We have a customer who rents unloading robots to die-casting shops. They want a six-axis robot arm for heavy castings, on its own stand: 120 kg payload, 2.9 m reach, and able to work at least 1 m below its own base, because the dies sit low. Assume the load's centre is 300 mm in front of the tool face and 150 mm off to the side. The three big axes have to do 100 degrees a second and the wrist axes 150 or better, and it should come back to the same spot within 0.5 mm. Grippers bolt to an ISO 9409-1-125-6-M10 face. There's 400 V and 6 bar air. The control cabinet is not part of this job.

These machines get knocked about by people who don't own them, in 45 °C heat, dust and die spray. If an axis runs past its end at full speed, something cheap should give. A fitter must be able to swap the wrist on site without pulling the arm's cables, and to reset the zeros after a move without a laser tracker. No cables or hoses hanging off the forearm for castings to catch. Keep everything under 3.5 t with the stand, and the stand's foot within 1.2 m square. They also want a loose, low frame that lies on the floor in front, to set a spare 120 kg gripper down on, with a guard along one side.

Plan on 150 a year, at no more than €48,000 each to build without the cabinet. We're an ordinary mid-sized machine builder: assembly, machining, welding and paint in house, plus the usual outside moulders, gear cutters, sheet-metal shops, electronics assemblers, printers, forges and foundries.

## Design

**1. What each joint has to hold**

The tool face will lie 180 mm from the last bending axis, so the load's centre is √(0.48² + 0.15²) = 0.50 m from it. That gives 120 × 9.81 × 0.503 = 592 Nm on axes 4 and 5, and 177 Nm on axis 6.

For the shoulder I estimate 350 kg of elbow, forearm and wrist, and 170 kg of lower arm. With the arm level, axis 2 holds (470 × 0.95 + 170 × 0.45) × 9.81 = 5.1 kNm. I estimate 39 kNm of overturning moment on the stand in an emergency stop.

**2. Reaching down past its own base**

A floor-mounted arm has nothing below it to work in. Hanging the arm from a gantry would need steelwork in every rented hall. I put it on a 1,270 mm pedestal and turn the shoulder's range forward, to 140° from upright.

The shoulder lies 188 mm ahead of axis 1 and 900 mm above the pedestal. The lower arm is 950 mm long. The forearm is 1,700 mm long and set 225 mm off the elbow.

**3. Keeping the third drive off the elbow**

A motor and reducer at the elbow would be the simplest drive. They weigh about 85 kg, which adds 85 × 0.95 × 9.81 = 0.8 kNm to axis 2, and its reducer is rated at 4.9 kNm. So both drives sit on the shoulder line, facing each other. The near one turns a 390 mm crank, and a rod parallel to the lower arm moves the forearm.

The price is range: crank and arm must stay within 65° of square, or the parallelogram folds. At that limit the peak 12 kNm puts 12 / (0.39 × cos 65°) = 73 kN into the rod, or 29 MPa of shear on its 40 mm pin seats. The rod's force reverses, so the pins are pressed into their forks.

**4. Balancing within 3.5 t**

- **Axis 3.** Load, wrist and forearm ask for about 5.1 kNm, against 4.28 rated. A grey-iron counterweight of about 490 kg on the crank takes some 4 kNm of it. The worst case is then an empty flange with the forearm swung back, at an estimated 2.5 kNm.
- **Axis 2.** A weight at 0.5 m that balanced it fully would be 5,100 / (9.81 × 0.5) = 1,040 kg, and would break the mass limit. Three nested springs in a can beside the arm pull 4.1 kN at a 189 mm lever when the arm is level, which is 0.8 kNm. The most that remains is about 4.5 kNm, near 75°, before the rod's and the can's own weight.

**5. Drives against needs**

| Axis | Need | Rated / peak | Speed at 3,000 rpm |
|---|---|---|---|
| 1 | acceleration only | 4.28 / 12 kNm | 100°/s (180:1) |
| 2 | 4.5 to 4.8 kNm | 4.9 / 12 kNm | 100°/s (180:1) |
| 3 | 2.5 kNm | 4.28 / 12 kNm | 100°/s (180:1) |
| 4 | 592 Nm | 680 / 1,700 Nm | 303°/s (59:1) |
| 5 | 592 Nm | 860 / 1,500 Nm | 165°/s (109:1) |
| 6 | 177 Nm | 330 / 960 Nm | 222°/s (81:1) |

At full reach I estimate 3,350 kg m² about axis 1. Its 12 kNm peak then reaches full speed in 0.49 s.

A crossed-roller ring carries the tilting load at the base. Preloaded taper rollers carry the elbow, and two ball bearings the forearm tube. About 3.6 kNm bends that tube at its front bearing, 31 MPa in the 122/94 mm shank.

**6. Something cheap gives first**

At full speed axis 1 carries ½ × 3,350 × 1.745² = 5.1 kJ. A replaceable steel pin, 50 mm thick at its middle, bends to absorb it. The frame's lug widens from 40 mm to 200 mm at its root, so the pin yields first. Polyurethane blocks end axes 2 and 3, and two buffers guard the 65° limit.

**7. A wrist that unplugs**

Motor 5 reaches back into the hollow forearm. Beside the wrist it would stand out where castings pass. It drives through a bevel pair and a gear train, with the 41:1 reducer last, so the gears' play is divided by 41 at the flange.

Thirteen lines rise through the 80 mm hollow of reducer 1: two leads for each motor and a 10 mm air hose. Six leads and the hose follow the lower arm. Four leads and the hose enter the forearm from behind and twist along it. The four leads end at keyed sockets behind a hatch, so the wrist comes off with its twelve screws, the hatch's four and four plugs.

**8. Stand and floor frame**

The column is 605 × 12 mm. At 39 kNm it sees 39×10⁶ / (π × 593² × 12 / 4) = 12 MPa. Its 1,000 mm foot plate has eight anchor holes.

The floor frame is a diamond of 60 × 4 mm square tube. With 1,200 N at the middle of a 1,220 mm side it sees about 24 MPa. Three acetal rests carry the gripper without marking it. On two it could tip about the line between them, so the third stands 0.86 m to one side.

**Making it at 150 a year**

- **Base, frame, arms, crank and wrist housings:** ductile iron, sand-cast. Welded boxes would need long fixture time and stress relief on each one. Castings ask for 1.5° of draft, about 4 mm of machining stock and core openings.
- **Counterweight:** grey iron, slotted from the back so that its face is about 50 mm thick.
- **Pedestal and floor frame:** cut and rolled plate, and sawn tube, welded. The pedestal's top is faced afterwards.
- **Joint pins and elbow shafts:** 42CrMo4, turned and ground.
- **Gears:** 16MnCr5, hobbed and case-hardened.
- **Covers and cable guides:** sheet steel, cast or milled aluminium and sintered nylon. The cable hood is moulded ABS, and its tool is expensive at this volume.
- **Bought:** six servo motors with brakes and resolvers, five cycloidal reducers, the bevel gearbox, bearings, seals, buffers and connectors. Axes 1 and 3 share a motor; axes 2 and 3 share a reducer.

**Assembly and service**

1. Weld, face and anchor the pedestal. Bolt on the base with its reducer, slewing ring and frame.
2. Join crank and lower arm, lower them between the uprights, then fit both shoulder reducers and motors.
3. Build the forearm and wrist on the bench, lift them into the elbow fork and preload the bearings.
4. Fit rod pins, counterweight and balancer. A press holds the springs while the can is closed, and a puller holds its eyes apart while it goes on its pins.
5. Pull in the harness, fill the gearboxes and set each axis's zero with a gauge in its pair of reamed holes.

**Check against the brief**

- **Payload 120 kg:** to be tested, as the masses are estimates. The rod and half the spring can add (21 × 0.475 + 21 × 0.95) × 9.81 = 0.29 kNm, which takes axis 2 to about 4.8 kNm, just under its 4.9 kNm rating. Another 10 kg at the elbow, 10 × 9.81 × 0.95 = 93 Nm, would use up the rest, so the stops, lead cover and air line named below must be weighed in. Axis 4 has 13% in hand, before the tilting head's own weight.
- **Reach 2.9 m:** met at the tool face, 188 + 946 + 77 + 1,597 + 180 = 2,988 mm. At the wrist centre, the stricter reading, it is 2.81 m and falls short. Which does the customer mean? The wrist centre needs a forearm about 100 mm longer (92 / cos 20°), with axes 1 to 3 worked out anew.
- **1 m below the base:** met. With the forearm plumb, the wrist centre can go 900 − 728 − 1,700 = −1,528 mm, so the floor is the limit.
- **Speeds:** met at 3,000 rpm, with 100°/s and nothing in hand on axes 1 to 3, and about 165°/s or more on the wrist.
- **0.5 mm repeatability:** to be tested. Two minutes of play in axis 4 is 0.3 mm at the load's centre. Axis 1 counts for more: at 2,988 mm, 0.5 mm is only 0.58 minutes of turn, so I need its reducer's lost motion from the maker.
- **Tool face and supplies:** met. The flange has six M10 threads on a 125 mm circle and an 80 mm recess, the motors run on 400 V, and the hose brings 6 bar as far as the hatch.
- **Overrun:** axes 1 to 3 to be tested. Missed on axes 4 to 6, which only the controller stops. Each needs a replaceable stop that yields, on axes 4 and 6 a trailing one, as they turn past 360°; the energy it must take has to be worked out.
- **Wrist swap and zeroing:** provided for; to be tried on site.
- **Nothing hanging off the forearm:** met for the wrist's cables, which run inside. Missed for motor 4's two leads, which run in the open beside the elbow housing, and for air, because the gripper's hose runs outside from the hatch onward. The leads need a sheet-steel cover from the lever over the gear case and down to the plugs under motor 4; its fastening, its room beside the lower arm and the motor's cooling have to be worked out. The air needs a line through the wrist to the tilting housing, with a coupling at the hatch; its room, and its twist where it passes axis 5, have to be worked out.
- **Heat, dust and spray:** to be tested. Most turning joints and covers have seals or gaskets. The spring can's rod slides in a bronze bush that alone would let grit in, so a wiper sits in front of it. Servo motors are normally rated in air of up to 40 °C, so their torque at 45 °C has to be worked out, first for axis 4 with its 13%.
- **Mass:** met, about 3.02 t against 3.5 t (2,240 kg of robot and 780 kg of pedestal and floor frame).
- **Stand's foot:** met, 1.0 m square where 1.2 m is allowed.
- **Floor frame for 120 kg, with guard:** met for strength (24 MPa, where the steel yields at 235) and guard; steadiness is to be tested. The three rests stand 0.92, 1.17 and 1.20 m apart, and the gripper's centre of mass must lie inside their triangle. The triangle's least height is 0.83 m, so that centre may lie 0.83 / 3 = 0.28 m from the middle, whichever way, before the gripper tips.
- **€48,000:** not costed. Sand castings, shared drives and plain welded tube serve it. Every piece must be priced before release, with the hood's tool spread over the yearly 150.

The frame's near upright, the wrist's fork and the tilting housing have heavy sections that may hold shrinkage voids, so I would section the first castings there.

The model still lacks the stops on axes 4 to 6, the lead cover and the air line through the wrist. The changes named above must be in the model before its release, and the forearm's casting waits for the answer on reach.

design.py (build123d, millimetres) builds the pieces and their assembly, and ends with product, the parts list, where each made piece names the folder of its shop programs. Its other words: bodies: what moves as one, the first standing still; joins: how the copies of a body hold; joints: a tree, each at 0 in the pose drawn; stops: copies that meet at the end of a range; loops: pins that close a linkage; couples: gears, screws, belts and cables; followers: pushed along until they touch; springs: their two ends; cables: drawn only; order: each copy with the way it comes from, and how far; show: about six seconds of the product at work; stands: false if it is held, hung or bolted down; mounted: what a wall, door or bench holds; pushed: stays until it is moved on; yearly: how many are made in a year; spec: the ratings, loads, sizes and flows of such a product; drives: what moves each axis; tools: tool points with their payload; unit: two parts of one bought reducer or screw. Part 1 of 6:

FILE: design.py
"""Six-axis shelf robot with a parallel rod and counterweight, 120 kg payload, 2.9 m reach, on its pedestal."""

import functools
import math
from bisect import bisect
from itertools import accumulate
from typing import NamedTuple

from build123d import *


# ---------------------------------------------------------------- Axes and links
PEDESTAL_H = 1270
SHOULDER_X, SHOULDER_Z = 188, 900
ARM_L = 950
CRANK_L = 390
FOREARM_OFFSET, FOREARM_L = 225, 1700
WRIST_L = 180

RANGES = {1: (-180, 180), 2: (10, 140), 3: (20, 155), 4: (-300, 300), 5: (-120, 120), 6: (-300, 300)}  # axis 3 rises as far as the reach needs
AXIS_1, AXIS_2, AXIS_3, AXIS_4, AXIS_5 = -23, 97.5, 88, 33, -64

# Foundry and shop
DRAFT = 1.5
SLOPE = math.tan(math.radians(DRAFT))
STOCK = 4
PITCH = {3: 0.5, 4: 0.7, 5: 0.8, 6: 1, 8: 1.25, 10: 1.5, 12: 1.75, 16: 2, 18: 1.5, 20: 2.5, 24: 3, 30: 2, 32: 1.5, 36: 2}
CLEAR = {3: 3.4, 4: 4.5, 5: 5.5, 6: 6.6, 8: 9, 10: 11, 12: 13.5, 16: 17.5, 20: 22, 30: 33}
GASKET_T, SHIM_T = 0.5, 0.5  # shims are chosen at assembly
O_RING_CORD, O_RING_ROOM = 2, (2.7, 1.5)  # its step is so wide and so deep
DOWELS = {8: 20, 20: 50}  # diameter: length
BUFFER_D, BUFFER_H, BUFFER_BUSH, BUFFER_SPIGOT, BUFFER_GRIP = 64, 34, 44, 12, 12  # the buffers between axes 2 and 3
PX, NX, PY, NY, PZ, NZ = (Vector(v) for v in ((1, 0, 0), (-1, 0, 0), (0, 1, 0), (0, -1, 0), (0, 0, 1), (0, 0, -1)))
SIDES = (NY, PY)


# ---------------------------------------------------------------- Fits, sketches and features
def tight(d):
    """The interference of a bearing's ring or a bush in an N7 bore."""
    return 0.01 if d <= 30 else 0.02 if d <= 55 else 0.04


def on_shaft(bearing):
    """An inner ring's seat, k5 to m5."""
    return round(bearing[0] + min(tight(bearing[0]), 0.02), 2)


def in_bore(bearing):
    return round(bearing[1] - tight(bearing[1]), 2)


def sliding(bearing):
    """The H7 bore in which a large ball bearing's outer ring slides."""
    return round(bearing[1] + 0.02, 2)


def for_pilot(d):
    """The bore into which a bought unit's pilot slides."""
    return d + (0.05 if d < 100 else 0.1 if d < 300 else 0.15)


def polar(r, angle):
    return r * math.cos(math.radians(angle)), r * math.sin(math.radians(angle))


def facing_plane(at, out):
    return Plane(origin=at, z_dir=out, x_dir=PY if abs(out.X) > 0.99 else (PX - out * out.X).normalized())


def seated(at, out):
    return facing_plane(at, out).location


def circle_of(at, out, d, count, start=0.0, skip=()):
    """Points on a bolt circle."""
    plane = facing_plane(at, out)
    return [plane.from_local_coords(polar(d / 2, start + 360 * k / count)) for k in range(count) if k not in skip]


def belt_arcs(circles, inset=0.0):
    """A belt laid counter-clockwise round circles (x, y, r), r < 0 for a hollow: (centre, radius, from, to) for each."""
    circles = [(x, y, r - inset) for x, y, r in circles]
    normals = [math.degrees(math.atan2(b[1] - a[1], b[0] - a[0]) - math.acos((a[2] - b[2]) / math.dist(a[:2], b[:2])))
               for a, b in zip(circles, circles[1:] + circles[:1])]
    return [(Vector(x, y), r, a, a + ((b - a) % 360 if r > 0 else -((a - b) % 360)))
            for (x, y, r), a, b in zip(circles, normals[-1:] + normals, normals)]


def belt(circles, inset=0.0):
    """The outline of that belt: arcs and their tangents."""
    if len(circles) == 1:
        x, y, r = circles[0]
        return Wire.make_circle(r - inset, Plane(origin=(x, y, 0)))
    arcs = [[c + Vector(polar(r, t)) for t in (a, (a + b) / 2, b)] for c, r, a, b in belt_arcs(circles, inset)]
    return Wire([e for a, b in zip(arcs, arcs[1:] + arcs[:1]) for e in (Edge.make_three_point_arc(*a), Edge.make_line(a[2], b[0]))])


def oblong(x0, x1, y0, y1, r):
    return [(x0 + r, y0 + r, r), (x1 - r, y0 + r, r), (x1 - r, y1 - r, r), (x0 + r, y1 - r, r)]


def level(axis, value):
    """The sketch plane across an axis: (y, z) across X, (x, z) across Y, (x, y) across Z."""
    return {"X": Plane.YZ.offset(value), "Y": Plane.XZ.offset(-value), "Z": Plane.XY.offset(value)}[axis]


def drafted(circles, axis, parting, *ends, edge=0.0, inset=0.0, slope=SLOPE):
    """The outline at the parting, drawn with draft to one end or both, its far edges rounded."""
    stations = sorted([parting, *ends])
    solid = Solid.make_loft([level(axis, s) * belt(circles, inset + slope * abs(s - parting)) for s in stations], ruled=True)
    if edge:
        k = "XYZ".index(axis)
        solid = solid.fillet(edge, [e for e in solid.edges() if any(all(abs(tuple(e @ t)[k] - s) < 1e-4 for t in (0.2, 0.7)) for s in ends)])
    return solid


def prism(circles, axis, a, b, inset=0.0):
    return Solid.extrude(Face(level(axis, a) * belt(circles, inset)), {"X": PX, "Y": PY, "Z": PZ}[axis] * (b - a))


def half_section(corners):
    """(r, z) points of a turned outline from its corners (d, z) or (d, z, chamfer)."""
    flat, points = [Vector(c[0] / 2, c[1]) for c in corners], []
    for k, corner in enumerate(corners):
        near = (flat[k - 1], flat[(k + 1) % len(flat)])
        points += [flat[k] + (n - flat[k]).normalized() * corner[2] for n in near] if len(corner) > 2 else [flat[k]]
    return [(p.X, p.Y) for p in points]


def turned(corners, at=(0, 0, 0), out=PZ):
    outline = Wire.make_polygon([(r, 0, z) for r, z in half_section(corners)])
    return Solid.revolve(Face(outline), 360, Axis.Z).moved(seated(at, out))


def rounded_turned(corners):
    """A body of revolution from corners (d, z) or (d, z, radius)."""
    with BuildSketch() as outline:
        Polygon(*[(c[0] / 2, c[1]) for c in corners], align=None)
        for d, z, r in (c for c in corners if len(c) > 2):
            fillet(outline.vertices().sort_by_distance((d / 2, z, 0))[0], r)
    return Solid.revolve(Plane.XZ * outline.sketch.face(), 360, Axis.Z)


def sleeve(bore, d, z0, z1, c=0.5):
    """Corners of a ring with broken edges."""
    return [(bore, z0, c) if bore else (0, z0), (d, z0, c), (d, z1, c), (bore, z1, c) if bore else (0, z1)]


def block(x0, x1, y0, y1, z0, z1):
    return Solid.make_box(abs(x1 - x0), abs(y1 - y0), abs(z1 - z0), Plane(origin=(min(x0, x1), min(y0, y1), min(z0, z1))))


class Facing(NamedTuple):
    """A machined face: all within d goes, up to height above it."""
    at: Vector
    out: Vector
    d: float
    height: float = STOCK + 2

    def tools(self):
        return [Solid.make_cylinder(self.d / 2, self.height, facing_plane(self.at, self.out))]


class Planed(NamedTuple):
    """A machined face of any outline, which the cutter overruns by margin."""
    circles: list
    axis: str
    at: float
    height: float
    margin: float = 0

    def tools(self):
        return [prism(self.circles, self.axis, self.at, self.at + self.height, -self.margin)]


class Seat(NamedTuple):
    """A bore with a flat floor and a lead-in."""
    at: Vector
    out: Vector
    d: float
    depth: float
    lead: float = 1

    def tools(self):
        mouth = [(self.d, -self.lead), (self.d + 2 * self.lead, 0)] if self.lead else [(self.d, 0)]
        return [turned([(0, -self.depth), (self.d, -self.depth), *mouth, (0, 0)], self.at, self.out)]


class Journal(NamedTuple):
    """A journal of d that stands height above a shoulder, which is cleared to outer."""
    at: Vector
    out: Vector
    d: float
    outer: float
    height: float
    lead: float = 1

    def tools(self):
        top = [(self.d - 2 * self.lead, self.height), (self.d, self.height - self.lead)] if self.lead else [(self.d, self.height)]
        return [turned([(self.d, 0), (self.outer, 0), (self.outer, self.height), *top], self.at, self.out)]


def ring_groove(at, out, d):
    """The groove in a joint face for an O-ring whose bore is d."""
    width, depth = O_RING_ROOM
    return Journal(at - out * depth, out, d, d + 2 * width, depth, 0)


class Holes(NamedTuple):
    """Like holes. kind: "plain", "tapped", "reamed" or "clamp" (for the fixture's screws); sink: a counterbore (d, depth)."""
    spots: list
    out: Vector
    d: float
    depth: float
    kind: str = "plain"
    through: bool = False
    sink: tuple = ()

    @property
    def drill(self):
        return round(self.d - PITCH[self.d] + 0.01, 1) if self.kind == "tapped" else self.d

    @property
    def drill_depth(self):
        return self.depth + (3 * PITCH[self.d] if self.kind == "tapped" and not self.through else 0)

    def tools(self):
        corners = [(self.d, -self.depth), (0, -self.depth)]
        if self.drill_depth > self.depth:
            corners[1:] = [(self.drill, -self.depth), (self.drill, -self.drill_depth), (0, -self.drill_depth)]
        if self.sink:
            d, deep = self.sink
            point = (d - self.d) / 2 * math.tan(math.radians(31)) if self.kind == "clamp" else 0
            corners[:0] = [(d, 0), (d, -deep), (self.d, -deep - point)]
        else:
            corners[:0] = [(self.d, 0)]
        hole = turned([(0, 0), *corners])
        return [hole.moved(seated(p, self.out)) for p in self.spots]

    def threads(self):
        return [{"male": False, "d": self.d, "pitch": PITCH[self.d], "from": list(p), "to": list(p - self.out * self.depth)} for p in self.spots]

    def heads(self, link, grip):
        """Where the screws sit that pass through grip into these holes."""
        return [link * seated(p + self.out * grip, self.out) for p in self.spots]


def machine(*features):
    for feature in features:
        add(feature.tools(), mode=Mode.SUBTRACT)


def revolved(corners, *features):
    """A turned piece with its further features."""
    with BuildPart() as piece:
        with BuildSketch(Plane.XZ):
            Polygon(*half_section(corners), align=None)
        revolve(axis=Axis.Z)
        machine(*features)
    return piece.part


def flat_piece(outline, thickness, spots, d, window=None):
    """A piece cut from sheet: its outline, a window, and holes of d."""
    with BuildPart() as piece:
        with BuildSketch():
            add(Face(outline, [window] if window else []))
            with Locations(*spots):
                Circle(d / 2, mode=Mode.SUBTRACT)
        extrude(amount=thickness)
    return piece.part


def angle_piece(foot, leg, wall, length, *features):
    """A length of angle along y: its foot along x, its leg along z."""
    with BuildPart() as piece:
        with BuildSketch(Plane.XZ):
            Polygon((0, 0), (foot, 0), (foot, wall), (wall, wall), (wall, leg), (0, leg), align=None)
        extrude(amount=length / 2, both=True)
        machine(*features)
    return piece.part


def toothed(module, teeth, thin):
    """The face of a spur gear, 20 degree involute, with a tooth on +x."""
    pitch, alpha = module * teeth / 2, math.radians(20)
    base, tip, root = pitch * math.cos(alpha), pitch + module, pitch - 1.25 * module
    involute = lambda a: math.tan(a) - a
    half = lambda r: math.degrees((math.pi * module / 2 - thin) / (2 * pitch) + involute(alpha) - involute(math.acos(min(base / r, 1))))
    start, edges = max(base, root), []
    radii = [start + (tip - start) * f for f in (0, 0.1, 0.3, 0.6, 1)]
    for k in range(teeth):
        at = lambda r, a: Vector(polar(r, 360 * k / teeth + a))
        for side in (-1, 1):
            flank = [at(r, side * half(r)) for r in radii]
            edges.append(Edge.make_spline(flank) if teeth < 100 else Edge.make_three_point_arc(flank[0], flank[3], flank[4]))
            if base > root:
                edges.append(Edge.make_line(at(root, side * half(base)), flank[0]))
        edges.append(Edge.make_three_point_arc(at(tip, -half(tip)), at(tip, 0), at(tip, half(tip))))
        edges.append(Edge.make_three_point_arc(at(root, half(start)), at(root, 180 / teeth), at(root, 360 / teeth - half(start))))
    return Face(Wire(edges))


class Teeth(NamedTuple):
    """Hobbed teeth from z0 to z1, cut thin for backlash."""
    module: float
    count: int
    z0: float
    z1: float
    thin: float = 0.1

    @property
    def pitch_r(self):
        return self.module * self.count / 2

    @property
    def tip_d(self):
        return self.module * (self.count + 2)

    def tools(self):
        gaps = Face(Wire.make_circle(self.tip_d / 2 + 2), [toothed(self.module, self.count, self.thin).outer_wire()])
        return [Solid.extrude(gaps.moved(Pos(0, 0, self.z0)), PZ * (self.z1 - self.z0))]

    def meshed(self, turn, other, toward):
        """The turn of the gear that lies in the direction toward, when this one is turned by turn."""
        return toward + 180 + 180 / other.count - (turn - toward) * self.count / other.count


class Relief(NamedTuple):
    """A groove of d in a diameter outer: a thread's relief (DIN 76), or a ring's seat."""
    d: float
    outer: float
    z0: float
    z1: float

    def tools(self):
        return [turned([(self.d, self.z0), (self.outer + 1, self.z0), (self.outer + 1, self.z1), (self.d, self.z1)])]


class Keyway(NamedTuple):
    """A broached keyway on +x (DIN 6885)."""
    w: float
    to: float
    z0: float
    z1: float

    def tools(self):
        return [block(0, self.to, -self.w / 2, self.w / 2, self.z0, self.z1)]


class Keyseat(NamedTuple):
    """A milled keyseat on +x (DIN 6885 A), with its key's height."""
    w: float
    floor: float
    z0: float
    z1: float
    h: float

    def tools(self):
        return [prism([(0, self.z0 + self.w / 2, self.w / 2), (0, self.z1 - self.w / 2, self.w / 2)], "X", self.floor, self.floor + self.h)]


def dowel_holes(spots, out, d=8):
    """Each takes half of a dowel, and is a little deeper."""
    return Holes(spots, out, d, DOWELS[d] / 2 + 1, "reamed")


def gauge_hole(at, out, depth=7, d=6, through=False):
    """Each axis has a pair of these, which a gauge enters only at the axis's mastering angle: 90 for axes 2 and 3, 0 for the others"""
    return Holes([Vector(at)], out, d, depth, "reamed", through)


def buffer_features(at, out, depth=30, through=False):
    """The face, the seat and the thread for a stop buffer."""
    return [Facing(at, out, BUFFER_D + 6, 12), Seat(at, out, for_pilot(BUFFER_BUSH), BUFFER_SPIGOT), Holes([at - out * BUFFER_SPIGOT], out, 20, depth, "tapped", through)]


def section(x, y0, y1, z0, z1, n, mid, slope):
    """The outline across X at x: y0 to y1 wide at height mid, z0 to z1 high."""
    y, half, edges = (y0 + y1) / 2, (y1 - y0) / 2, []
    for high in (z1 - mid, z0 - mid):
        lean = min(slope * abs(high), 0.6 * half)
        turns = [k * math.pi / 400 for k in range(401)]
        rise = [abs(math.sin(t)) ** (2 / n) if 0 < k < 400 else 0 for k, t in enumerate(turns)]
        fine = [Vector(x, y + (half - lean * r) * math.copysign(abs(math.cos(t)) ** (2 / n), math.cos(t)), mid + high * r) for t, r in zip(turns, rise)]
        run = [0, *accumulate((b - a).length for a, b in zip(fine, fine[1:]))]
        spots = [(bisect(run, s := run[-1] * k / 16) - 1, s) for k in range(1, 16)]
        points = [fine[0], *(fine[i] + (fine[i + 1] - fine[i]) * ((s - run[i]) / (run[i + 1] - run[i])) for i, s in spots), fine[-1]]
        ways = [Vector(0, -lean, way * high).normalized() * (run[-1] / 16) for way in (1, -1)]
        edges.append(Edge.make_spline(points, ways, parameters=list(range(17)), scale=False))
    return Wire(edges)


def even(rows, count):
    """Rows at even steps, on curves that pass through the given ones and never overshoot them."""
    steps = [math.hypot(b[0] - a[0], max(abs(v - u) for u, v in zip(a[1:5], b[1:5]))) for a, b in zip(rows, rows[1:])]
    rates = [[(v - u) / h for u, v in zip(a, b)] for a, b, h in zip(rows, rows[1:], steps)]
    slopes = [rates[0], *([2 * p * q / (p + q) if p * q > 0 else 0 for p, q in zip(a, b)] for a, b in zip(rates, rates[1:])), rates[-1]]
    out = []
    for i in range(count):
        s, k = i * sum(steps) / (count - 1), 0
        while k < len(steps) - 1 and s > steps[k]:
            s, k = s - steps[k], k + 1
        t, h = s / steps[k], steps[k]
        out.append([(1 + 2 * t) * (1 - t) ** 2 * a + t * (1 - t) ** 2 * h * p + t * t * (3 - 2 * t) * b + t * t * (t - 1) * h * q
                    for a, b, p, q in zip(rows[k], rows[k + 1], slopes[k], slopes[k + 1])])
    return out


def body(rows, mid, at, wall=0.0, draft=2.0, count=18):
    """A smooth solid along X through rows (x, y0, y1, z0, z1, n), widest at z = mid; with wall, the room inside it."""
    rows = [(x, y0 + wall, y1 - wall, z0 + wall, z1 - wall, n) for x, y0, y1, z0, z1, n in rows]
    return Solid.make_loft([at * section(*r, mid, math.tan(math.radians(draft))) for r in even(rows, count)])


# ---------------------------------------------------------------- Pedestal
PEDESTAL_TURN = -22
FOOT_W, FOOT_T, ANCHOR_D, ANCHOR_EDGE = 1000, 40, 50, 75
TOP_W, TOP_PLATE, TOP_T = 770, 40, 37  # as cut, and as faced after welding
PLATE_R, PLATE_HOLE = 20, 300
COLUMN_D, COLUMN_T, COLUMN_GAP = 605, 12, 1.5  # wall and seam
COLUMN_H = PEDESTAL_H - FOOT_T - TOP_T
GUSSET_T, GUSSET_NOSE = 15, 12
GUSSET, TOP_GUSSET = (245, 370), (85, 85)
BASE_BOLT_CIRCLE = 720
BASE_DOWELS = [Vector(polar(330, s * 72)) for s in (-1, 1)]
ANCHORS = [(x * (FOOT_W / 2 - ANCHOR_EDGE), y * (FOOT_W / 2 - ANCHOR_EDGE)) for x in (-1, 0, 1) for y in (-1, 0, 1) if x or y]
PEDESTAL_THREADS = Holes(circle_of((0, 0, TOP_T), PZ, BASE_BOLT_CIRCLE, 3, 60 - AXIS_1 - PEDESTAL_TURN), PZ, 30, TOP_T, "tapped", True)
PEDESTAL_DOWELS = dowel_holes([p.rotate(Axis.Z, -AXIS_1 - PEDESTAL_TURN) + PZ * TOP_T for p in BASE_DOWELS], PZ, 20)
PEDESTAL_CLAMPS = Holes(circle_of(PZ * TOP_PLATE, PZ, 500, 8), PZ, 8, TOP_PLATE, "clamp", True, (20, 14))  # under the base


def make_foot_plate():
    with BuildPart() as plate:
        with BuildSketch():
            RectangleRounded(FOOT_W, FOOT_W, PLATE_R)
            Circle(PLATE_HOLE / 2, mode=Mode.SUBTRACT)
            with Locations(*ANCHORS):
                Circle(ANCHOR_D / 2, mode=Mode.SUBTRACT)
        extrude(amount=FOOT_T)
    return plate.part


def make_top_plate():
    with BuildPart() as plate:
        with BuildSketch():
            RectangleRounded(TOP_W, TOP_W, PLATE_R)
            Circle(PLATE_HOLE / 2, mode=Mode.SUBTRACT)
        extrude(amount=TOP_T)
        machine(PEDESTAL_THREADS, PEDESTAL_DOWELS, PEDESTAL_CLAMPS)
    return plate.part


def make_column():
    with BuildPart() as column:
        with BuildSketch():
            Circle(COLUMN_D / 2)
            Circle(COLUMN_D / 2 - COLUMN_T, mode=Mode.SUBTRACT)
            with Locations((0, COLUMN_D / 2)):
                Rectangle(COLUMN_GAP, 4 * COLUMN_T, mode=Mode.SUBTRACT)
        extrude(amount=COLUMN_H)
    return column.part


def make_gusset(size=GUSSET):
    foot, high = size
    with BuildPart() as gusset:
        with BuildSketch():
            Polygon((GUSSET_NOSE, 0), (foot, 0), (foot, GUSSET_NOSE), (GUSSET_NOSE, high), (0, high), (0, GUSSET_NOSE), align=None)
        extrude(amount=GUSSET_T)
    return gusset.part


def make_top_gusset():
    return make_gusset(TOP_GUSSET)


# ---------------------------------------------------------------- Floor frame: a diamond of square tube on two sills, a guard and three rests
# It is symmetric about its long diagonal, and braced across each corner
FLOOR_AT, FLOOR_TURN, FLOOR_H = (730, 20), -63, 150
BEAM_W, BEAM_T, BEAM_R = 60, 4, 6
SIDE_L, SPLAY = 1220, 30
YOKE, INNER_BRACE, OUTER_BRACE = 260, 330, 350  # from the corner
SILL_PAST, LEG_INSET = 60, 120  # from the corners
LEG_L = FLOOR_H - 2 * BEAM_W
GUARD_START, GUARD_INSET, GUARD_L, GUARD_T, GUARD_FOOT, GUARD_W, GUARD_LIP, GUARD_LEAN, GUARD_R = -90, 5, 1420, 5, 28, 180, 30, 63, 6
PAD_L, PAD_W, PAD_T, PAD_R, PAD_AT = 560, 66, 10, 10, 745
REST_L, REST_W, REST_H, REST_STEP, REST_AT = 150, 90, 65, (70, 20), (315, 170, 420)
RIVET_NUT = (11, 16)  # M8
# Where a beam butts on another, it stops so far short of that one's centre line
BUTT, BRACE_BUTT = (BEAM_W / 2 / math.sin(math.radians(angle)) for angle in (2 * SPLAY, SPLAY))


def beam(length, start, end):
    """A square tube along x from 0 to length, mitred at both ends."""
    with BuildPart() as tube:
        with BuildSketch(Plane.YZ.offset(-2 * BEAM_W)):
            RectangleRounded(BEAM_W, BEAM_W, BEAM_R)
            RectangleRounded(BEAM_W - 2 * BEAM_T, BEAM_W - 2 * BEAM_T, BEAM_R - BEAM_T, mode=Mode.SUBTRACT)
        extrude(amount=length + 4 * BEAM_W)
        split(bisect_by=Plane(origin=(0, 0, 0), z_dir=polar(1, -start)))
        split(bisect_by=Plane(origin=(length, 0, 0), z_dir=polar(1, -end)), keep=Keep.BOTTOM)
    return tube.part


def rest_hole(at):
    return Holes([Vector(at, 0, BEAM_W / 2)], PZ, RIVET_NUT[0], BEAM_T, through=True)


# length, mitre at the start, mitre at the end; only the sills' ends need caps
BEAMS = {"left": (SIDE_L + OUTER_BRACE, 2 * SPLAY, -2 * SPLAY), "right": (SIDE_L + OUTER_BRACE, -2 * SPLAY, 2 * SPLAY),
         "tie": (SIDE_L - BUTT, -SPLAY, -2 * SPLAY), "end": (SIDE_L - BUTT, SPLAY, 2 * SPLAY), "yoke": (YOKE - 2 * BUTT, SPLAY, -SPLAY),
         "inner": (2 * polar(INNER_BRACE, SPLAY)[0] - 2 * BRACE_BUTT, -2 * SPLAY, 2 * SPLAY), "outer": (OUTER_BRACE - BUTT, 2 * SPLAY, -SPLAY),
         "leg": (LEG_L, 0, 0), "sill": (SIDE_L + 2 * SILL_PAST, 0, 0)}
REST_SEATS = {"left": rest_hole(REST_AT[0]), "end": rest_hole(REST_AT[1]), "tie": rest_hole(REST_AT[2])}


def rest_beam(name):
    with BuildPart() as tube:
        add(beam(*BEAMS[name]))
        machine(REST_SEATS[name])
    return tube.part


def make_yoke_beam():
    return beam(*BEAMS["yoke"])


def make_left_beam():
    return rest_beam("left")


def make_right_beam():
    return beam(*BEAMS["right"])


def make_tie_beam():
    return rest_beam("tie")


def make_end_beam():
    return rest_beam("end")


def make_inner_brace():
    return beam(*BEAMS["inner"])


def make_outer_brace():
    return beam(*BEAMS["outer"])


def make_leg():
    return beam(*BEAMS["leg"])


def make_sill():
    return beam(*BEAMS["sill"])


def make_sill_cap():
    with BuildPart() as cap:
        with BuildSketch():
            RectangleRounded(BEAM_W - BEAM_T, BEAM_W - BEAM_T, BEAM_R - BEAM_T / 2)
        extrude(amount=BEAM_T)
    return cap.part


def make_guard():
    """Foot, leaning face and lip, as one strip along x."""
    rise = Vector(polar(GUARD_W, GUARD_LEAN))
    path = [Vector(-GUARD_FOOT, GUARD_T / 2), Vector(0, GUARD_T / 2), Vector(0, GUARD_T / 2) + rise, Vector(GUARD_LIP, GUARD_T / 2) + rise]
    with BuildPart() as guard:
        with BuildSketch(Plane.YZ):
            with BuildLine():
                FilletPolyline(*path, radius=GUARD_R + GUARD_T / 2)
            trace(line_width=GUARD_T)
        extrude(amount=GUARD_L)
    return guard.part


# The end plate covers the guard's section and reaches down the beam's outer side; from the middle of the beam's top
GUARD_TOP = Vector(GUARD_INSET, GUARD_T) + Vector(polar(GUARD_W, GUARD_LEAN))
GUARD_END_REACH = 290
GUARD_END = [(BEAM_W / 2, 0), (BEAM_W / 2, -BEAM_W), (GUARD_END_REACH, -BEAM_W), (GUARD_END_REACH, -10), (GUARD_TOP.X + GUARD_LIP + 4, GUARD_TOP.Y), (GUARD_TOP.X - 2, GUARD_TOP.Y),
             (GUARD_INSET - GUARD_T, 0)]


def make_guard_end():
    with BuildPart() as plate:
        with BuildSketch() as outline:
            Polygon(*GUARD_END, align=None)
            fillet(outline.vertices().filter_by(lambda v: v.X > BEAM_W / 2), GUARD_R)
        extrude(amount=GUARD_T)
    return plate.part


def make_guard_pad():
    with BuildPart() as pad:
        with BuildSketch():
            RectangleRounded(PAD_L, PAD_W, PAD_R)
        extrude(amount=PAD_T)
    return pad.part


REST_PLAN, REST_GRIP = oblong(-REST_L / 2, REST_L / 2, -REST_W / 2, REST_W / 2, 15), 30
REST_HOLE = Holes([PZ * (REST_H + REST_STEP[1])], PZ, CLEAR[8], REST_H + REST_STEP[1], through=True, sink=(17, REST_H + REST_STEP[1] - REST_GRIP))


def make_rest():
    with BuildPart() as rest:
        extrude(Face(belt(REST_PLAN)), amount=REST_H, dir=PZ)
        with BuildSketch(Plane.XY.offset(REST_H)):
            Circle(REST_STEP[0] / 2)
        extrude(amount=REST_STEP[1])
        machine(REST_HOLE)
    return rest.part


# ---------------------------------------------------------------- Base
BASE_D, BASE_H, BASE_WALL, BASE_FLANGE = 656, 246, 20, 40
DECK_Z, DECK_UNDER = 240, 203
SLEW_D, SLEW_SPLIT, SLEW_BORE, SLEW_H, SLEW_LIFT = 570, 500, 430, 50, 4  # crossed-roller ring
FRAME_Z = 297
TURN_BODY, TURN_FLANGE, TURN_CARRIER, TURN_HOLLOW, TURN_PILOT = 370, 420, 330, 80, 100  # axis 1 reducer
TURN_FLANGE_T, TURN_Z0 = 25, 140
MOTOR_1_AT = Vector(-140, 0, 360)
BASE_LOBE, POST_X, POST_H, POST_STUD = 38, -425, 70, 22
TOWER, TOWER_H = (305, 455, -98, 98), 265
STOP_X, STOP_Z, STOP_D, STOP_ENDS, STOP_POCKET = 387, 210, 40, (-130, 120), (59, 156)
STOP_BELLY, STOP_TAPER = 50, (20, 70)  # the pin is thickest round its pivot, where it bends to stop axis 1
PANEL_TURN, PANEL_X, PANEL_Z, PANEL_W, PANEL_H, PANEL_RIM = 120, 350, 130, 310, 166, 20
PANEL_PLACE = Rot(0, 0, PANEL_TURN) * Plane(origin=(PANEL_X, 0, PANEL_Z), x_dir=PY, z_dir=PX).location
PANEL_SCREWS = [(x * (PANEL_W / 2 - 10), y * (PANEL_H / 2 - 10)) for x in (-1, -1 / 3, 1 / 3, 1) for y in (-1, 1)]

BASE_UNDERSIDE = Facing(Vector(0, 0, 0), NZ, 1000)
BASE_RECESS = Seat(Vector(0, 0, BASE_H), PZ, for_pilot(SLEW_D), BASE_H - DECK_Z)
BASE_BORE = Seat(Vector(0, 0, DECK_Z), PZ, for_pilot(TURN_BODY), DECK_Z - DECK_UNDER + 1)
BASE_BOLTS = Holes(circle_of((0, 0, BASE_FLANGE), PZ, BASE_BOLT_CIRCLE, 3, 60), PZ, CLEAR[30], BASE_FLANGE, through=True, sink=(50, 5))
SLEW_THREADS = Holes(circle_of((0, 0, DECK_Z), PZ, 536, 16), PZ, 12, 26, "tapped")
TURN_THREADS = Holes(circle_of((0, 0, DECK_Z), PZ, 395, 16, 11.25 + AXIS_1, skip=(7, 8)), PZ, 10, 23, "tapped")
SLEW_INNER_CIRCLE = 464
BASE_ACCESS = Holes(circle_of((0, 0, DECK_Z), PZ, SLEW_INNER_CIRCLE, 16, 11.25 + AXIS_1, skip=(7, 8)), PZ, 22, DECK_Z - DECK_UNDER, through=True)
BASE_CLAMPS = Holes(circle_of((0, 0, BASE_H), PZ, 590, 6, 30), PZ, 8.5, BASE_H - DECK_UNDER + 6, "clamp", True)
BASE_CLAMP_THREADS = Holes(BASE_CLAMPS.spots, PZ, 10, 14, "tapped")  # for the plugs that shut them
BASE_DOWEL_HOLES = dowel_holes(BASE_DOWELS, NZ, 20)
STOP_PIVOT = Holes([Vector(TOWER[1], 0, STOP_Z)], PX, 20, 122, "reamed")
POST_THREAD = Holes([Vector(POST_X, 0, BASE_FLANGE - 4)], PZ, 16, BASE_FLANGE - 4, "tapped", True)
POST_SEAT = Facing(POST_THREAD.spots[0], PZ, 40)
EARTH_THREAD = Holes([Vector(*polar(280, PANEL_TURN), DECK_UNDER)], NZ, 6, 13, "tapped")
PANEL_THREADS = Holes([(PANEL_PLACE * Pos(x, y)).position for x, y in PANEL_SCREWS], Vector(polar(1, PANEL_TURN)), 6, 15, "tapped")
FLANGE_SIDE_THREADS = [Holes([Vector(*polar(BASE_D / 2 + 14, turn), 22)], Vector(polar(1, turn)), 12, 18, "tapped") for turn in (258, 274)]  # for a floor cable's guard; the robot is lifted by its frame
PORT_WAY = Vector(polar(1, 308))
BASE_PORT = Holes([PORT_WAY * (BASE_D / 2 - 3) + PZ * 170], PORT_WAY, 10, BASE_WALL + 4, "tapped", True)
TOWER_DRAIN = Holes([Vector(375, TOWER[2], 45)], NY, 12, TOWER[3] - STOP_POCKET[1] / 2 + 1, through=True)
TOWER_WINDOW = Holes([Vector(STOP_X, TOWER[2] + 4, 205)], NY, 40, TOWER[3] - STOP_POCKET[1] / 2, through=True)


@functools.cache
def base_casting():
    """The outside of the base as cast, and its cores."""
    rim = BASE_D / 2 + 8
    with BuildPart() as outside:
        add(drafted([(0, 0, BASE_D / 2)], "Z", -STOCK, BASE_H, edge=12))
        lobes = ((*polar(BASE_BOLT_CIRCLE / 2, 60), BASE_LOBE), (POST_X, 0, BASE_LOBE - 8), (*polar(BASE_BOLT_CIRCLE / 2, 300), BASE_LOBE))
        add(drafted([c for lobe in lobes for c in (lobe, (0, 0, rim))], "Z", -STOCK, BASE_FLANGE, edge=5))
        add(drafted(oblong(*TOWER, 35), "Z", -STOCK, TOWER_H, edge=10))
        add(drafted(oblong(TOWER[0] - 50, *TOWER[1:], 35), "Z", -STOCK, BASE_H - 12))
        add(drafted(oblong(250, PANEL_X + 8, -PANEL_W / 2 - 8, PANEL_W / 2 + 8, 16), "Z", -STOCK, PANEL_Z + PANEL_H / 2 + 5, edge=4).rotate(Axis.Z, PANEL_TURN))
    with BuildPart() as core:
        add(drafted([(0, 0, BASE_D / 2 - BASE_WALL)], "Z", -STOCK, DECK_UNDER, edge=10))
        add(drafted([(0, 0, BASE_D / 2 - BASE_WALL)], "Z", -STOCK, -60))
        add(drafted([(0, 0, TURN_BODY / 2 - STOCK)], "Z", DECK_UNDER - 5, BASE_H + 50))
        window = oblong(-PANEL_W / 2 + PANEL_RIM, PANEL_W / 2 - PANEL_RIM, PANEL_Z - PANEL_H / 2 + PANEL_RIM, PANEL_Z + PANEL_H / 2 - PANEL_RIM, 12)
        add(prism(window, "X", 240, PANEL_X + 1).rotate(Axis.Z, PANEL_TURN))
        add(panel_print())
    pocket = oblong(STOP_X - STOP_POCKET[0] / 2, STOP_X + STOP_POCKET[0] / 2, -STOP_POCKET[1] / 2, STOP_POCKET[1] / 2, 8)
    return outside.part, [core.part, prism(pocket, "Z", -60, TOWER_H + 50)]


def panel_print():
    """The core's shoulder, which forms the flat face for the connector plate."""
    return block(PANEL_X, PANEL_X + 50, -PANEL_W / 2 - 14, PANEL_W / 2 + 14, -STOCK, PANEL_Z + PANEL_H / 2 + 12).rotate(Axis.Z, PANEL_TURN)


def make_base():
    outside, cores = base_casting()
    with BuildPart() as base:
        add(outside)
        add(cores, mode=Mode.SUBTRACT)
        machine(BASE_UNDERSIDE, BASE_RECESS, BASE_BORE, BASE_BOLTS, SLEW_THREADS, TURN_THREADS, BASE_ACCESS, BASE_CLAMPS, STOP_PIVOT, PANEL_THREADS, POST_SEAT, POST_THREAD, EARTH_THREAD)
        machine(BASE_CLAMP_THREADS, BASE_DOWEL_HOLES, *FLANGE_SIDE_THREADS, BASE_PORT, TOWER_DRAIN, TOWER_WINDOW)
    return base.part


POST = [(0, -POST_STUD), (16, -POST_STUD, 1.5), (16, 0), (36, 0, 0.5), (36, POST_H - 30, 3), (25, POST_H - 30), (25, POST_H, 2), (0, POST_H)]
POST_RELIEF = Relief(13, 16, -4, 0)
POST_GAUGE = gauge_hole(PZ * POST_H, PZ, 16, 8)


def make_calibration_post():
    return revolved(POST, POST_RELIEF, POST_GAUGE)


STOP_PIN = [(0, STOP_ENDS[0]), (STOP_D, STOP_ENDS[0], 2), (STOP_D, -STOP_TAPER[1]), (STOP_BELLY, -STOP_TAPER[0]),
            (STOP_BELLY, STOP_TAPER[0]), (STOP_D, STOP_TAPER[1]), (STOP_D, STOP_ENDS[1], 4), (0, STOP_ENDS[1])]
STOP_EYE = Holes([Vector(STOP_BELLY / 2, 0, 0)], PX, STOP_PIVOT.d + 0.5, STOP_BELLY, through=True)


def make_stop_pin():
    return revolved(STOP_PIN, STOP_EYE)


# ---------------------------------------------------------------- Frame
UPRIGHT_IN, UPRIGHT_OUT, UPRIGHT_PAD = 125, 200, 205
UPRIGHT_ROOM = (146, 177)
FOOT_D, FOOT_TOP, FOOT_UNDER = 620, 335, FRAME_Z - 2
BALANCER_PIVOT = (200, 152)  # from the shoulder
PIVOT = (SHOULDER_X + BALANCER_PIVOT[0], SHOULDER_Z + BALANCER_PIVOT[1])
FRAME_SIDE = [(-250, 340, 40), (265, 340, 40), (215, 700, 245), (*PIVOT, 55), (SHOULDER_X, SHOULDER_Z, 190), (-192, 455, 102)]
FRAME_ROOM = [(-246, 356, 20), (256, 356, 20), (215, 700, 225), (*PIVOT, 38), (292, 1064, 14), (SHOULDER_X, SHOULDER_Z, -172), (-6, 872, 14), (-192, 455, 80)]
GLAND_AT, GLAND_D, GLAND_WINDOW, GLAND_FACE = (-15, 480), 120, 76, 189
FRAME_DISH = [(GLAND_AT[0] - 15, GLAND_AT[1], 98), (-5, 670, 48)]
DAMPER_AT, DAMPER_LEAN, DAMPER_Y = (288, 375), 40, 40
DAMPER_OUT = Vector(math.cos(math.radians(DAMPER_LEAN)), 0, math.sin(math.radians(DAMPER_LEAN)))
DAMPER_PLACE = Plane(origin=(DAMPER_AT[0], DAMPER_Y, DAMPER_AT[1]), x_dir=PY, z_dir=DAMPER_OUT).location
DAMPER_SIZE, DAMPER_PITCH = (90, 100, 100), 50  # it stops axis 2 from full speed
REST_PADS, REST_PAD_Z = ((120, 230, 180), (360, 400, 150)), 1105  # from, to, half width; the frame stands on them while its foot is cut
LUG_R, LUG_W, LUG_FLARE, LUG_ROOT, LUG_Z = 440, 40, 40, 200, (295, 335)  # it flares to its root, so that the stop pin bends first
LUG_PLAN = [(LUG_W / 2 - LUG_R, 0, LUG_W / 2 - 1), (-STOP_X, -LUG_W / 2 - LUG_FLARE, -LUG_FLARE), (-280, 10 - LUG_ROOT / 2, 10), (-280, LUG_ROOT / 2 - 10, 10), (-STOP_X, LUG_W / 2 + LUG_FLARE, -LUG_FLARE)]
GAUGE_R, GAUGE_TURNS = 190, (60, 0)  # the mastering holes of crank and lower arm
# End stops: ears on the crank and a lug on the lower arm strike blocks that stand on shelves inside the uprights, 2 degrees (7 mm) past the ends of the ranges.
# Axis 3 at full speed and payload brings 2.2 kJ: a block takes it in 50 of its 62 of stroke, at 90 kN and 16 MPa. The rear end of axis 2 brings 1.1 kJ
END_STOP, END_STOP_R, END_STOP_FOOT, END_STOP_PITCH, OVERRUN = (70, 90, 125), 220, 12, 50, 2
EAR_TURN, ARM_LUG_TURN, EAR_R, STRIKE_R = 42, 238, 12, 248  # the striking faces are radial: their angles from the links' centre lines, and where they end
END_STOP_SHELF, END_STOP_RIB = 50, 26
END_STOP_BEVEL = 8  # a shelf's free end falls back toward its underside, where the lower arm passes
END_STOPS = [Pos(SHOULDER_X, y, SHOULDER_Z) * Rot(0, face + sense * OVERRUN, 0) * seated((sense * END_STOP[2], 0, END_STOP_R), NX * sense)
             for y, face, sense in ((-60, RANGES[3][0] - 90 - EAR_TURN, -1), (-60, RANGES[3][1] - 90 + EAR_TURN, 1), (82, RANGES[2][0] + ARM_LUG_TURN, -1))]
PIVOT_SPIGOT = (36, 24)  # the balancer's pin bears in this bore
# Four M20 threads take swivel hoist rings of 2 t each. With axis 2 at 20 and axis 3 at 30 the robot's weight lies between them, as does the bare turntable's
HOIST_REAR, HOIST_FRONT, HOIST_FACE, HOIST_DEPTH = (-30, 197, 780), (258, 148, 1087), 50, 30
RV_BODY, RV_FLANGE, RV_CIRCLE, RV_CARRIER, RV_PILOT, RV_OUT_CIRCLE = 280, 330, 306, 236, 110, 200  # shoulder reducers
RV_OUT_Y, RV_FLANGE_T, RV_BACK = 88, 22, 230
RV_OUT_RING = 224  # the O-ring round the output's bolt circle
MOTOR_Y = 268


def beside(x, z, out, y):
    """The point y to the side out."""
    return Vector(x, 0, z) + out * y


FRAME_RECESS = Seat(PZ * FOOT_UNDER, NZ, for_pilot(SLEW_SPLIT), FRAME_Z - FOOT_UNDER, 0.5)
FRAME_PILOT = Seat(Vector(0, 0, FRAME_Z), NZ, for_pilot(TURN_PILOT), FOOT_TOP - FRAME_Z + 1)
ADAPTOR_HALF, ADAPTOR_GAP = 92, 4  # the adaptor of motor 1 stands up through the foot
MOTOR_1_ADAPTOR = oblong(MOTOR_1_AT.X - ADAPTOR_HALF, MOTOR_1_AT.X + ADAPTOR_HALF, -ADAPTOR_HALF, ADAPTOR_HALF, 30)
FRAME_SLEW_THREADS = Holes(circle_of((0, 0, FRAME_Z), NZ, SLEW_INNER_CIRCLE, 16, 11.25, skip=(7, 8)), NZ, 12, 23, "tapped")
FRAME_CARRIER_THREADS = Holes(circle_of((0, 0, FRAME_Z), NZ, 280, 16, 11.25, skip=(6, 7, 8, 9)), NZ, 12, 23, "tapped")
FRAME_FOOT_CLAMPS = Holes([Vector(x, y, FOOT_UNDER) for x, y in ((190, 0), *[(x, s * y) for x, y in ((170, 100), (75, 14), (-22, 85), (-250, 105)) for s in (-1, 1)])],
                          NZ, 8, FOOT_TOP - FOOT_UNDER + 1, "clamp", True, (20, 12))
BRACKET_SIZE, BRACKET_T, BRACKET_W, BRACKET_HOLES, BRACKET_CLIP = (50, 150), 10, 22, (22, 40), 138  # holds the harness
FRAME_BRACKET = Pos(95, 52, FOOT_TOP)
FRAME_BRACKET_THREADS = Holes([(FRAME_BRACKET * Pos(x, 0)).position for x in BRACKET_HOLES], PZ, 6, 12, "tapped")
LUG_GAUGE = gauge_hole((POST_X, 0, LUG_Z[0]), NZ, LUG_Z[1] - LUG_Z[0], 8, True)


def upright_features(out):
    shoulder = beside(SHOULDER_X, SHOULDER_Z, out, UPRIGHT_PAD)
    pivot, gland = beside(*PIVOT, out, UPRIGHT_PAD), beside(*GLAND_AT, out, GLAND_FACE)
    gauge, hoist = polar(GAUGE_R, GAUGE_TURNS[SIDES.index(out)]), beside(*HOIST_REAR[::2], out, HOIST_REAR[1])
    return {"pad": Facing(shoulder, out, RV_FLANGE + 30),
            "bore": Seat(shoulder, out, for_pilot(RV_BODY), 34),
            "threads": Holes(circle_of(shoulder, out, RV_CIRCLE, 12, 15), out, 12, 28, "tapped"),
            "clamps": Holes(circle_of(shoulder + out * STOCK, out, RV_CIRCLE, 6), out, 8, UPRIGHT_PAD + STOCK - UPRIGHT_IN + 1, "clamp", True, (20, 14)),
            "gland face": Facing(gland, out, GLAND_D + 4),
            "gland threads": Holes(circle_of(gland, out, GLAND_D - 20, 4, 45), out, 6, GLAND_FACE - UPRIGHT_ROOM[1], "tapped", True),
            "gauge": gauge_hole(beside(SHOULDER_X + gauge[0], SHOULDER_Z + gauge[1], out, UPRIGHT_OUT), out, UPRIGHT_OUT - UPRIGHT_IN, 10, True),
            "hoist face": Facing(hoist, out, HOIST_FACE),
            "hoist": Holes([hoist], out, 20, HOIST_DEPTH, "tapped"),
            **({"pivot pad": Facing(pivot, out, 84), "pivot seat": Seat(pivot, out, *PIVOT_SPIGOT),
                "pivot": Holes([pivot - out * PIVOT_SPIGOT[1]], out, 24, 39, "tapped")} if out == NY else {})}


UPRIGHTS = [upright_features(out) for out in SIDES]
DAMPER_THREADS = Holes([(DAMPER_PLACE * Pos(s * DAMPER_PITCH / 2, 0)).position for s in (-1, 1)], DAMPER_OUT, 10, 19, "tapped")
END_STOP_HOLES = Holes([Vector(0, s * END_STOP_PITCH / 2, END_STOP[2]) for s in (-1, 1)], PZ, CLEAR[10], END_STOP[2], through=True, sink=(18, END_STOP[2] - END_STOP_FOOT))
END_STOP_THREADS = [Holes([(at * Pos(p.X, p.Y)).position for p in END_STOP_HOLES.spots], Plane(at).z_dir, 10, 21, "tapped") for at in END_STOPS]
HOIST_FACES = [Facing(beside(*HOIST_FRONT[::2], out, HOIST_FRONT[1]), PZ, HOIST_FACE, 10) for out in SIDES]
HOIST_THREADS = Holes([face.at for face in HOIST_FACES], PZ, 20, HOIST_DEPTH, "tapped")


def end_stop_shelf(at):
    """The shelf under an end stop, and the rib behind it that ties the upright's two walls together."""
    s, half, r = math.copysign(1, at.position.Y), END_STOP[1] / 2 + 6, 6
    free_end = abs(at.position.Y) - END_STOP[0] / 2
    spans = ((END_STOP_SHELF, 0, free_end, UPRIGHT_IN + 2), (END_STOP_RIB, (END_STOP_SHELF - END_STOP_RIB) / 2, UPRIGHT_ROOM[0] - 2, UPRIGHT_ROOM[1] + 2))
    upright = Plane(origin=(at.position.X, 0, at.position.Z), x_dir=PY.cross(Plane(at).z_dir), z_dir=Plane(at).z_dir)
    shelf, rib = (prism(oblong(-half, half, -below - deep, -below, r), "Y", s * y0, s * y1) for deep, below, y0, y1 in spans)
    bevel = Plane(origin=(0, s * free_end, 0), z_dir=(0, s * END_STOP_SHELF, END_STOP_BEVEL))
    return [upright * shelf.split(bevel), upright * rib]


def damper_seat(along, behind):
    """(x, z) of a point along the damper's seat and behind it."""
    p = (DAMPER_PLACE * Pos(0, along, -behind)).position
    return p.X, p.Z


def frame_gap():
    """The outline of the core between the uprights; it forms the cross wall and the damper's seat."""
    return [(-330, FOOT_TOP + 15, 15), (242, FOOT_TOP + 15, 15), (*damper_seat(45, 18), -18), (*damper_seat(-130, -20), 20),
            (520, 560, 20), (520, 1130, 20), (-60, 1130, 20), (-330, 620, 20)]

@functools.cache
def frame_casting():
    with BuildPart() as outside:
        add(drafted(FRAME_SIDE, "Y", 0, -UPRIGHT_OUT, UPRIGHT_OUT, edge=22))
        for s in (-1, 1):
            add(drafted(FRAME_DISH, "Y", s * (UPRIGHT_OUT + 1), s * (UPRIGHT_OUT - 8), slope=1.5), mode=Mode.SUBTRACT)
        add(rounded_turned([(0, FOOT_UNDER), (FOOT_D, FOOT_UNDER), (FOOT_D, 338, 14), (380, 372), (0, 372)]))
        with BuildPart():
            add(drafted(oblong(-LUG_R - 10, -260, *LUG_Z, 6), "Y", 0, -LUG_ROOT / 2 - 5, LUG_ROOT / 2 + 5))
            add(prism(LUG_PLAN, "Z", *LUG_Z), mode=Mode.INTERSECT)
        add(drafted([(265, 325, 20), (*damper_seat(-52, 2), 12), (*damper_seat(20, 10), 20)], "Y", 0, -110, 110, edge=5))
        add(drafted([(SHOULDER_X, SHOULDER_Z, RV_FLANGE / 2 + 10)], "Y", 0, -UPRIGHT_PAD - STOCK, UPRIGHT_PAD + STOCK))
        for x0, x1, half in REST_PADS:
            add(drafted(oblong(x0, x1, 1060, REST_PAD_Z + 12, 8), "Y", 0, -half, half))
        add(drafted([(*PIVOT, 37)], "Y", -UPRIGHT_OUT + 20, -UPRIGHT_PAD - STOCK))
    with BuildPart() as core:
        add(prism(frame_gap(), "Y", -UPRIGHT_IN, UPRIGHT_IN))
        add(prism([(0, 0, FOOT_D / 2 + 12)], "Z", FOOT_UNDER - 45, FOOT_UNDER))
        add([prism([(0, 0, TURN_PILOT / 2 - STOCK)], "Z", FOOT_UNDER, FOOT_TOP), prism(MOTOR_1_ADAPTOR, "Z", FOOT_UNDER, FOOT_TOP, -ADAPTOR_GAP)])
        add(block(REST_PADS[0][0] - 10, REST_PADS[1][1] + 10, -REST_PADS[0][2] - 6, REST_PADS[0][2] + 6, REST_PAD_Z, REST_PAD_Z + 30))
        for s in (-1, 1):
            add(drafted([(SHOULDER_X, SHOULDER_Z, RV_BODY / 2 + 6)], "Y", s * (UPRIGHT_IN - 1), s * (UPRIGHT_PAD - 32)))
            add(drafted([(SHOULDER_X, SHOULDER_Z, RV_BODY / 2 - 3)], "Y", s * (UPRIGHT_PAD - 40), s * (UPRIGHT_PAD + 50)))
            add(drafted(FRAME_ROOM, "Y", s * sum(UPRIGHT_ROOM) / 2, *(s * y for y in UPRIGHT_ROOM), edge=6))
            add(drafted([(*GLAND_AT, GLAND_WINDOW / 2 + 2)], "Y", s * (UPRIGHT_IN - 1), s * (UPRIGHT_OUT + 45)))
        add(drafted([(*PIVOT, 24)], "Y", -UPRIGHT_OUT, -UPRIGHT_IN - 5), mode=Mode.SUBTRACT)
        add([drafted([(*HOIST_REAR[::2], 22)], "Y", s * UPRIGHT_OUT, s * (UPRIGHT_IN + 5)) for s in (-1, 1)], mode=Mode.SUBTRACT)
        for at in END_STOPS:
            add(end_stop_shelf(at), mode=Mode.SUBTRACT)
    return outside.part, [core.part]


def make_frame():
    outside, cores = frame_casting()
    with BuildPart() as frame:
        add(outside)
        add(cores, mode=Mode.SUBTRACT)
        machine(FRAME_RECESS, FRAME_PILOT, FRAME_SLEW_THREADS, FRAME_CARRIER_THREADS, FRAME_FOOT_CLAMPS, DAMPER_THREADS, FRAME_BRACKET_THREADS, LUG_GAUGE)
        machine(*END_STOP_THREADS, *HOIST_FACES, HOIST_THREADS)
        for features in UPRIGHTS:
            machine(*features.values())
    return frame.part


BRACKET_FOOT = Holes([Vector(x, 0, BRACKET_T) for x in BRACKET_HOLES], PZ, CLEAR[6], BRACKET_T, through=True)
BRACKET_THREAD = Holes([PZ * BRACKET_CLIP], NX, 6, BRACKET_T, "tapped", True)


def make_cable_bracket():
    return angle_piece(*BRACKET_SIZE, BRACKET_T, BRACKET_W, BRACKET_FOOT, BRACKET_THREAD)


# ---------------------------------------------------------------- Lower arm: x from the shoulder to the elbow
ARM_PARTING, ARM_WALL = 38, 20
HUB_R, HUB_NEAR = 150, -8
CRANK_BEARING = (100, 150, 24)  # 6020-2RS
CRANK_FAR = -18
FORK_GAP, FORK_FACE, FORK_R = 82, 140, 84
ELBOW_BEARING, ELBOW_SEAL = (60, 95, 23), (68, 85, 10)  # 32012 X
ELBOW_BEARING_Y = 104
ELBOW_CAP_D, ELBOW_CAP_T, ELBOW_CAP_CIRCLE = 150, 16, 124
# x, underside, top, -(far side), -(near side), fullness
ARM_ROWS = [(30, -128, 108, -78, 0, 4.5), (160, -155, 106, -82, 4, 4.5), (280, -162, 94, -96, 10, 4.5), (390, -160, 86, -112, 62, 4.5),
            (510, -155, 86, -117, 110, 4.5), (650, -147, 86, -121, 121, 4.5), (800, -134, 86, -130, 130, 5), (880, -114, 80, -132, 132, 5), (950, -76, 64, -130, 130, 5)]
ARM_SLOT = [(ARM_L - 130, -150, 20), (ARM_L + 120, -150, 20), (ARM_L + 120, 130, 20), (ARM_L - 440, 130, 20), (ARM_L - 440, 50, 20), (ARM_L - 176, -45, -25)]
ARM_SLOT_PLAN = [(ARM_L - 380, 0, FORK_GAP - 2), (ARM_L + 120, 0, FORK_GAP + 14)]  # the slot ends in a half round, where the fork's twist passes into the closed arm
HUB_RELIEF = (108, 26)  # how high, and how far in: the rod passes there
ARM_PORT = 235  # where the harness enters the hub

ARM_FACE = Facing(PY * RV_OUT_Y, PY, RV_CARRIER + 16)
ARM_PILOT = Seat(PY * RV_OUT_Y, PY, for_pilot(RV_PILOT), 7)
ARM_GROOVE = ring_groove(PY * RV_OUT_Y, PY, RV_OUT_RING)
ARM_THREADS = Holes(circle_of(PY * RV_OUT_Y, PY, RV_OUT_CIRCLE, 12, 15), PY, 16, 27, "tapped")
ARM_JOURNAL_END = Facing(PY * (CRANK_FAR - CRANK_BEARING[2]), NY, 130)
ARM_JOURNAL = Journal(PY * (CRANK_FAR + SHIM_T), NY, on_shaft(CRANK_BEARING), 136, CRANK_BEARING[2] + SHIM_T)
ARM_CLIP = Holes([Vector(550, ARM_PARTING, -116)], PZ, 6, 13, "tapped")  # on a boss inside
ARM_CLAMPS = Holes(circle_of(PY * (RV_OUT_Y - 4), PY, 272, 12, 0, skip=(0, 1, 3, 4, 5, 8, 9, 10)), PY, 8, RV_OUT_Y - HUB_NEAR - 4, "clamp", True)
ARM_LUG_FAR = 112
ARM_LUG = [(EAR_R, 100, EAR_R), (86, 90, EAR_R), (40, STRIKE_R - 4, EAR_R), (EAR_R, STRIKE_R, EAR_R)]  # its striking face lies on x = 0
ARM_LUG_HEAD = [(EAR_R, 168, EAR_R), (52, 168, EAR_R), (32, STRIKE_R - 8, EAR_R), (EAR_R, STRIKE_R - 6, EAR_R)]  # it reaches out past the reducer
ARM_GAUGE = gauge_hole((GAUGE_R, RV_OUT_Y, 0), PY, 16, 10)


def cheek_features(out):
    face = beside(ARM_L, 0, out, FORK_FACE)
    return {"pad": Facing(face, out, 2 * FORK_R + 10),
            "bearing": Seat(face, out, in_bore(ELBOW_BEARING), FORK_FACE - ELBOW_BEARING_Y),
            "seal": Seat(beside(ARM_L, 0, out, ELBOW_BEARING_Y), out, ELBOW_SEAL[1], ELBOW_BEARING_Y - FORK_GAP + 1),
            "threads": Holes(circle_of(face, out, ELBOW_CAP_CIRCLE, 4, 45), out, 6, 13, "tapped"),
            "clamps": Holes([beside(ARM_L, s * 62, out, FORK_FACE + STOCK) for s in (-1, 1)], out, 8, FORK_FACE + STOCK - FORK_GAP + 1, "clamp", True, (18, 12))}


CHEEKS = [cheek_features(out) for out in SIDES]


@functools.cache
def arm_casting():
    with BuildPart() as outside:
        add(body(ARM_ROWS, -ARM_PARTING, Plane.XZ))
        with BuildPart():
            add(drafted([(0, 0, HUB_R)], "Y", ARM_PARTING, HUB_NEAR, RV_OUT_Y - 4, edge=6))
            add(drafted(oblong(-HUB_R, HUB_R, HUB_RELIEF[0] - 1, 2 * HUB_R, 10), "Y", HUB_NEAR - 10, HUB_RELIEF[1], edge=3), mode=Mode.SUBTRACT)
        add(drafted([(0, 0, RV_CARRIER / 2 + 4)], "Y", RV_OUT_Y - 8, RV_OUT_Y + STOCK))
        add(drafted([(0, 0, CRANK_BEARING[0] / 2 + 7)], "Y", 0, CRANK_FAR - CRANK_BEARING[2] - STOCK))
        add(drafted([(ARM_L, 0, FORK_R)], "Y", ARM_PARTING, -FORK_FACE - STOCK, FORK_FACE + STOCK))
        with Locations(Rot(0, ARM_LUG_TURN + 90, 0)):
            add(drafted(ARM_LUG, "Y", ARM_PARTING, ARM_PARTING - 8, RV_OUT_Y - 12))
            add(drafted(ARM_LUG_HEAD, "Y", ARM_PARTING, ARM_LUG_FAR))
    with BuildPart() as core:
        add(body([(190, -156, 103, -84, 5, 4.5), *ARM_ROWS[2:-2], (850, -122, 84, -131, 131, 5)], -ARM_PARTING, Plane.XZ, ARM_WALL))
        add(turned([(0, -40), (50, -40), (24, 0), (0, 0)], ARM_CLIP.spots[0]), mode=Mode.SUBTRACT)
        add(drafted([(0, -15, 103), (230, -25, 95)], "Y", ARM_PARTING, 12, 50, edge=8))
        add(drafted([(*polar(60, ARM_PORT), 52), (*polar(190, ARM_PORT), 52)], "Y", ARM_PARTING, 14, 48, edge=6))
        with BuildPart():
            add(drafted(ARM_SLOT, "Y", ARM_PARTING, -FORK_GAP, FORK_GAP, edge=15))
            add(prism(ARM_SLOT_PLAN, "Z", -2 * HUB_R, 2 * HUB_R), mode=Mode.INTERSECT)
        add(drafted([(ARM_L, 0, ELBOW_SEAL[1] / 2 - 2)], "Y", ARM_PARTING, -FORK_FACE - 40, FORK_FACE + 40))
    return outside.part, [core.part]


def make_lower_arm():
    outside, cores = arm_casting()
    with BuildPart() as arm:
        add(outside)
        add(cores, mode=Mode.SUBTRACT)
        machine(ARM_FACE, ARM_PILOT, ARM_GROOVE, ARM_THREADS, ARM_JOURNAL_END, ARM_JOURNAL, ARM_CLAMPS, ARM_CLIP, ARM_GAUGE)
        for features in CHEEKS:
            machine(*features.values())
    return arm.part


# ---------------------------------------------------------------- Crank, counterweight and parallel rod
CRANK_PARTING, CRANK_R = -56, 144
PIN_GAP, PIN_FACE, PIN_BORE = 28, 70, 50
ROD_BEARING = (40, 62, 28, 22)  # GE 40 UK-2RS, lined with PTFE fabric
PADDLE_X, PADDLE_T, PADDLE_TOP, PADDLE_W = -20, 42, 760, 200
CRANK_NECK = [(0, 0, CRANK_R), (126, 215, -62), (-12, CRANK_L, 76), (-152, 215, -62)]
CRANK_HEAD = [(-12, CRANK_L, 76), (6, 504, -22), (-40, 540, 20), (-54, 496, 30)]  # a haunch backs the paddle's root
CRANK_SLOT = [(-100, 305, 15), (110, 305, 15), (110, 500, 15), (0, 500, 15), (-39, 473, -16), (-100, 437, 15)]
WEIGHT_SPOTS = [(s * 68, z) for s in (-1, 1) for z in (575, 655, 735)]
WEIGHT_DOWEL_Z = 660  # the weight hangs on one dowel while its screws go in


def pin_features(x, z, out):
    face = beside(x, z, out, PIN_FACE)
    return [Facing(face, out, 84, 20), Seat(face, out, PIN_BORE, PIN_FACE - PIN_GAP + 1)]


CRANK_FACE = Facing(NY * RV_OUT_Y, NY, RV_CARRIER + 10)
CRANK_PILOT = Seat(NY * RV_OUT_Y, NY, for_pilot(RV_PILOT), 7)
CRANK_GROOVE = ring_groove(NY * RV_OUT_Y, NY, RV_OUT_RING)
CRANK_WAYS = Holes(circle_of(NY * RV_OUT_Y, NY, RV_OUT_CIRCLE, 12, 15), NY, 14, RV_OUT_Y - PIN_GAP, "clamp", True, (20, 10))
CRANK_THREADS = Holes([p + PY * CRANK_WAYS.sink[1] for p in CRANK_WAYS.spots], NY, 16, 27, "tapped")
CRANK_BACK = Facing(PY * CRANK_FAR, PY, 200)
CRANK_SEAT = Seat(PY * CRANK_FAR, PY, sliding(CRANK_BEARING), CRANK_BEARING[2])
CRANK_RELIEF = Seat(PY * (CRANK_FAR - CRANK_BEARING[2]), PY, 134, 4, 0)
CRANK_PIN = [pin_features(0, CRANK_L, out) for out in SIDES]
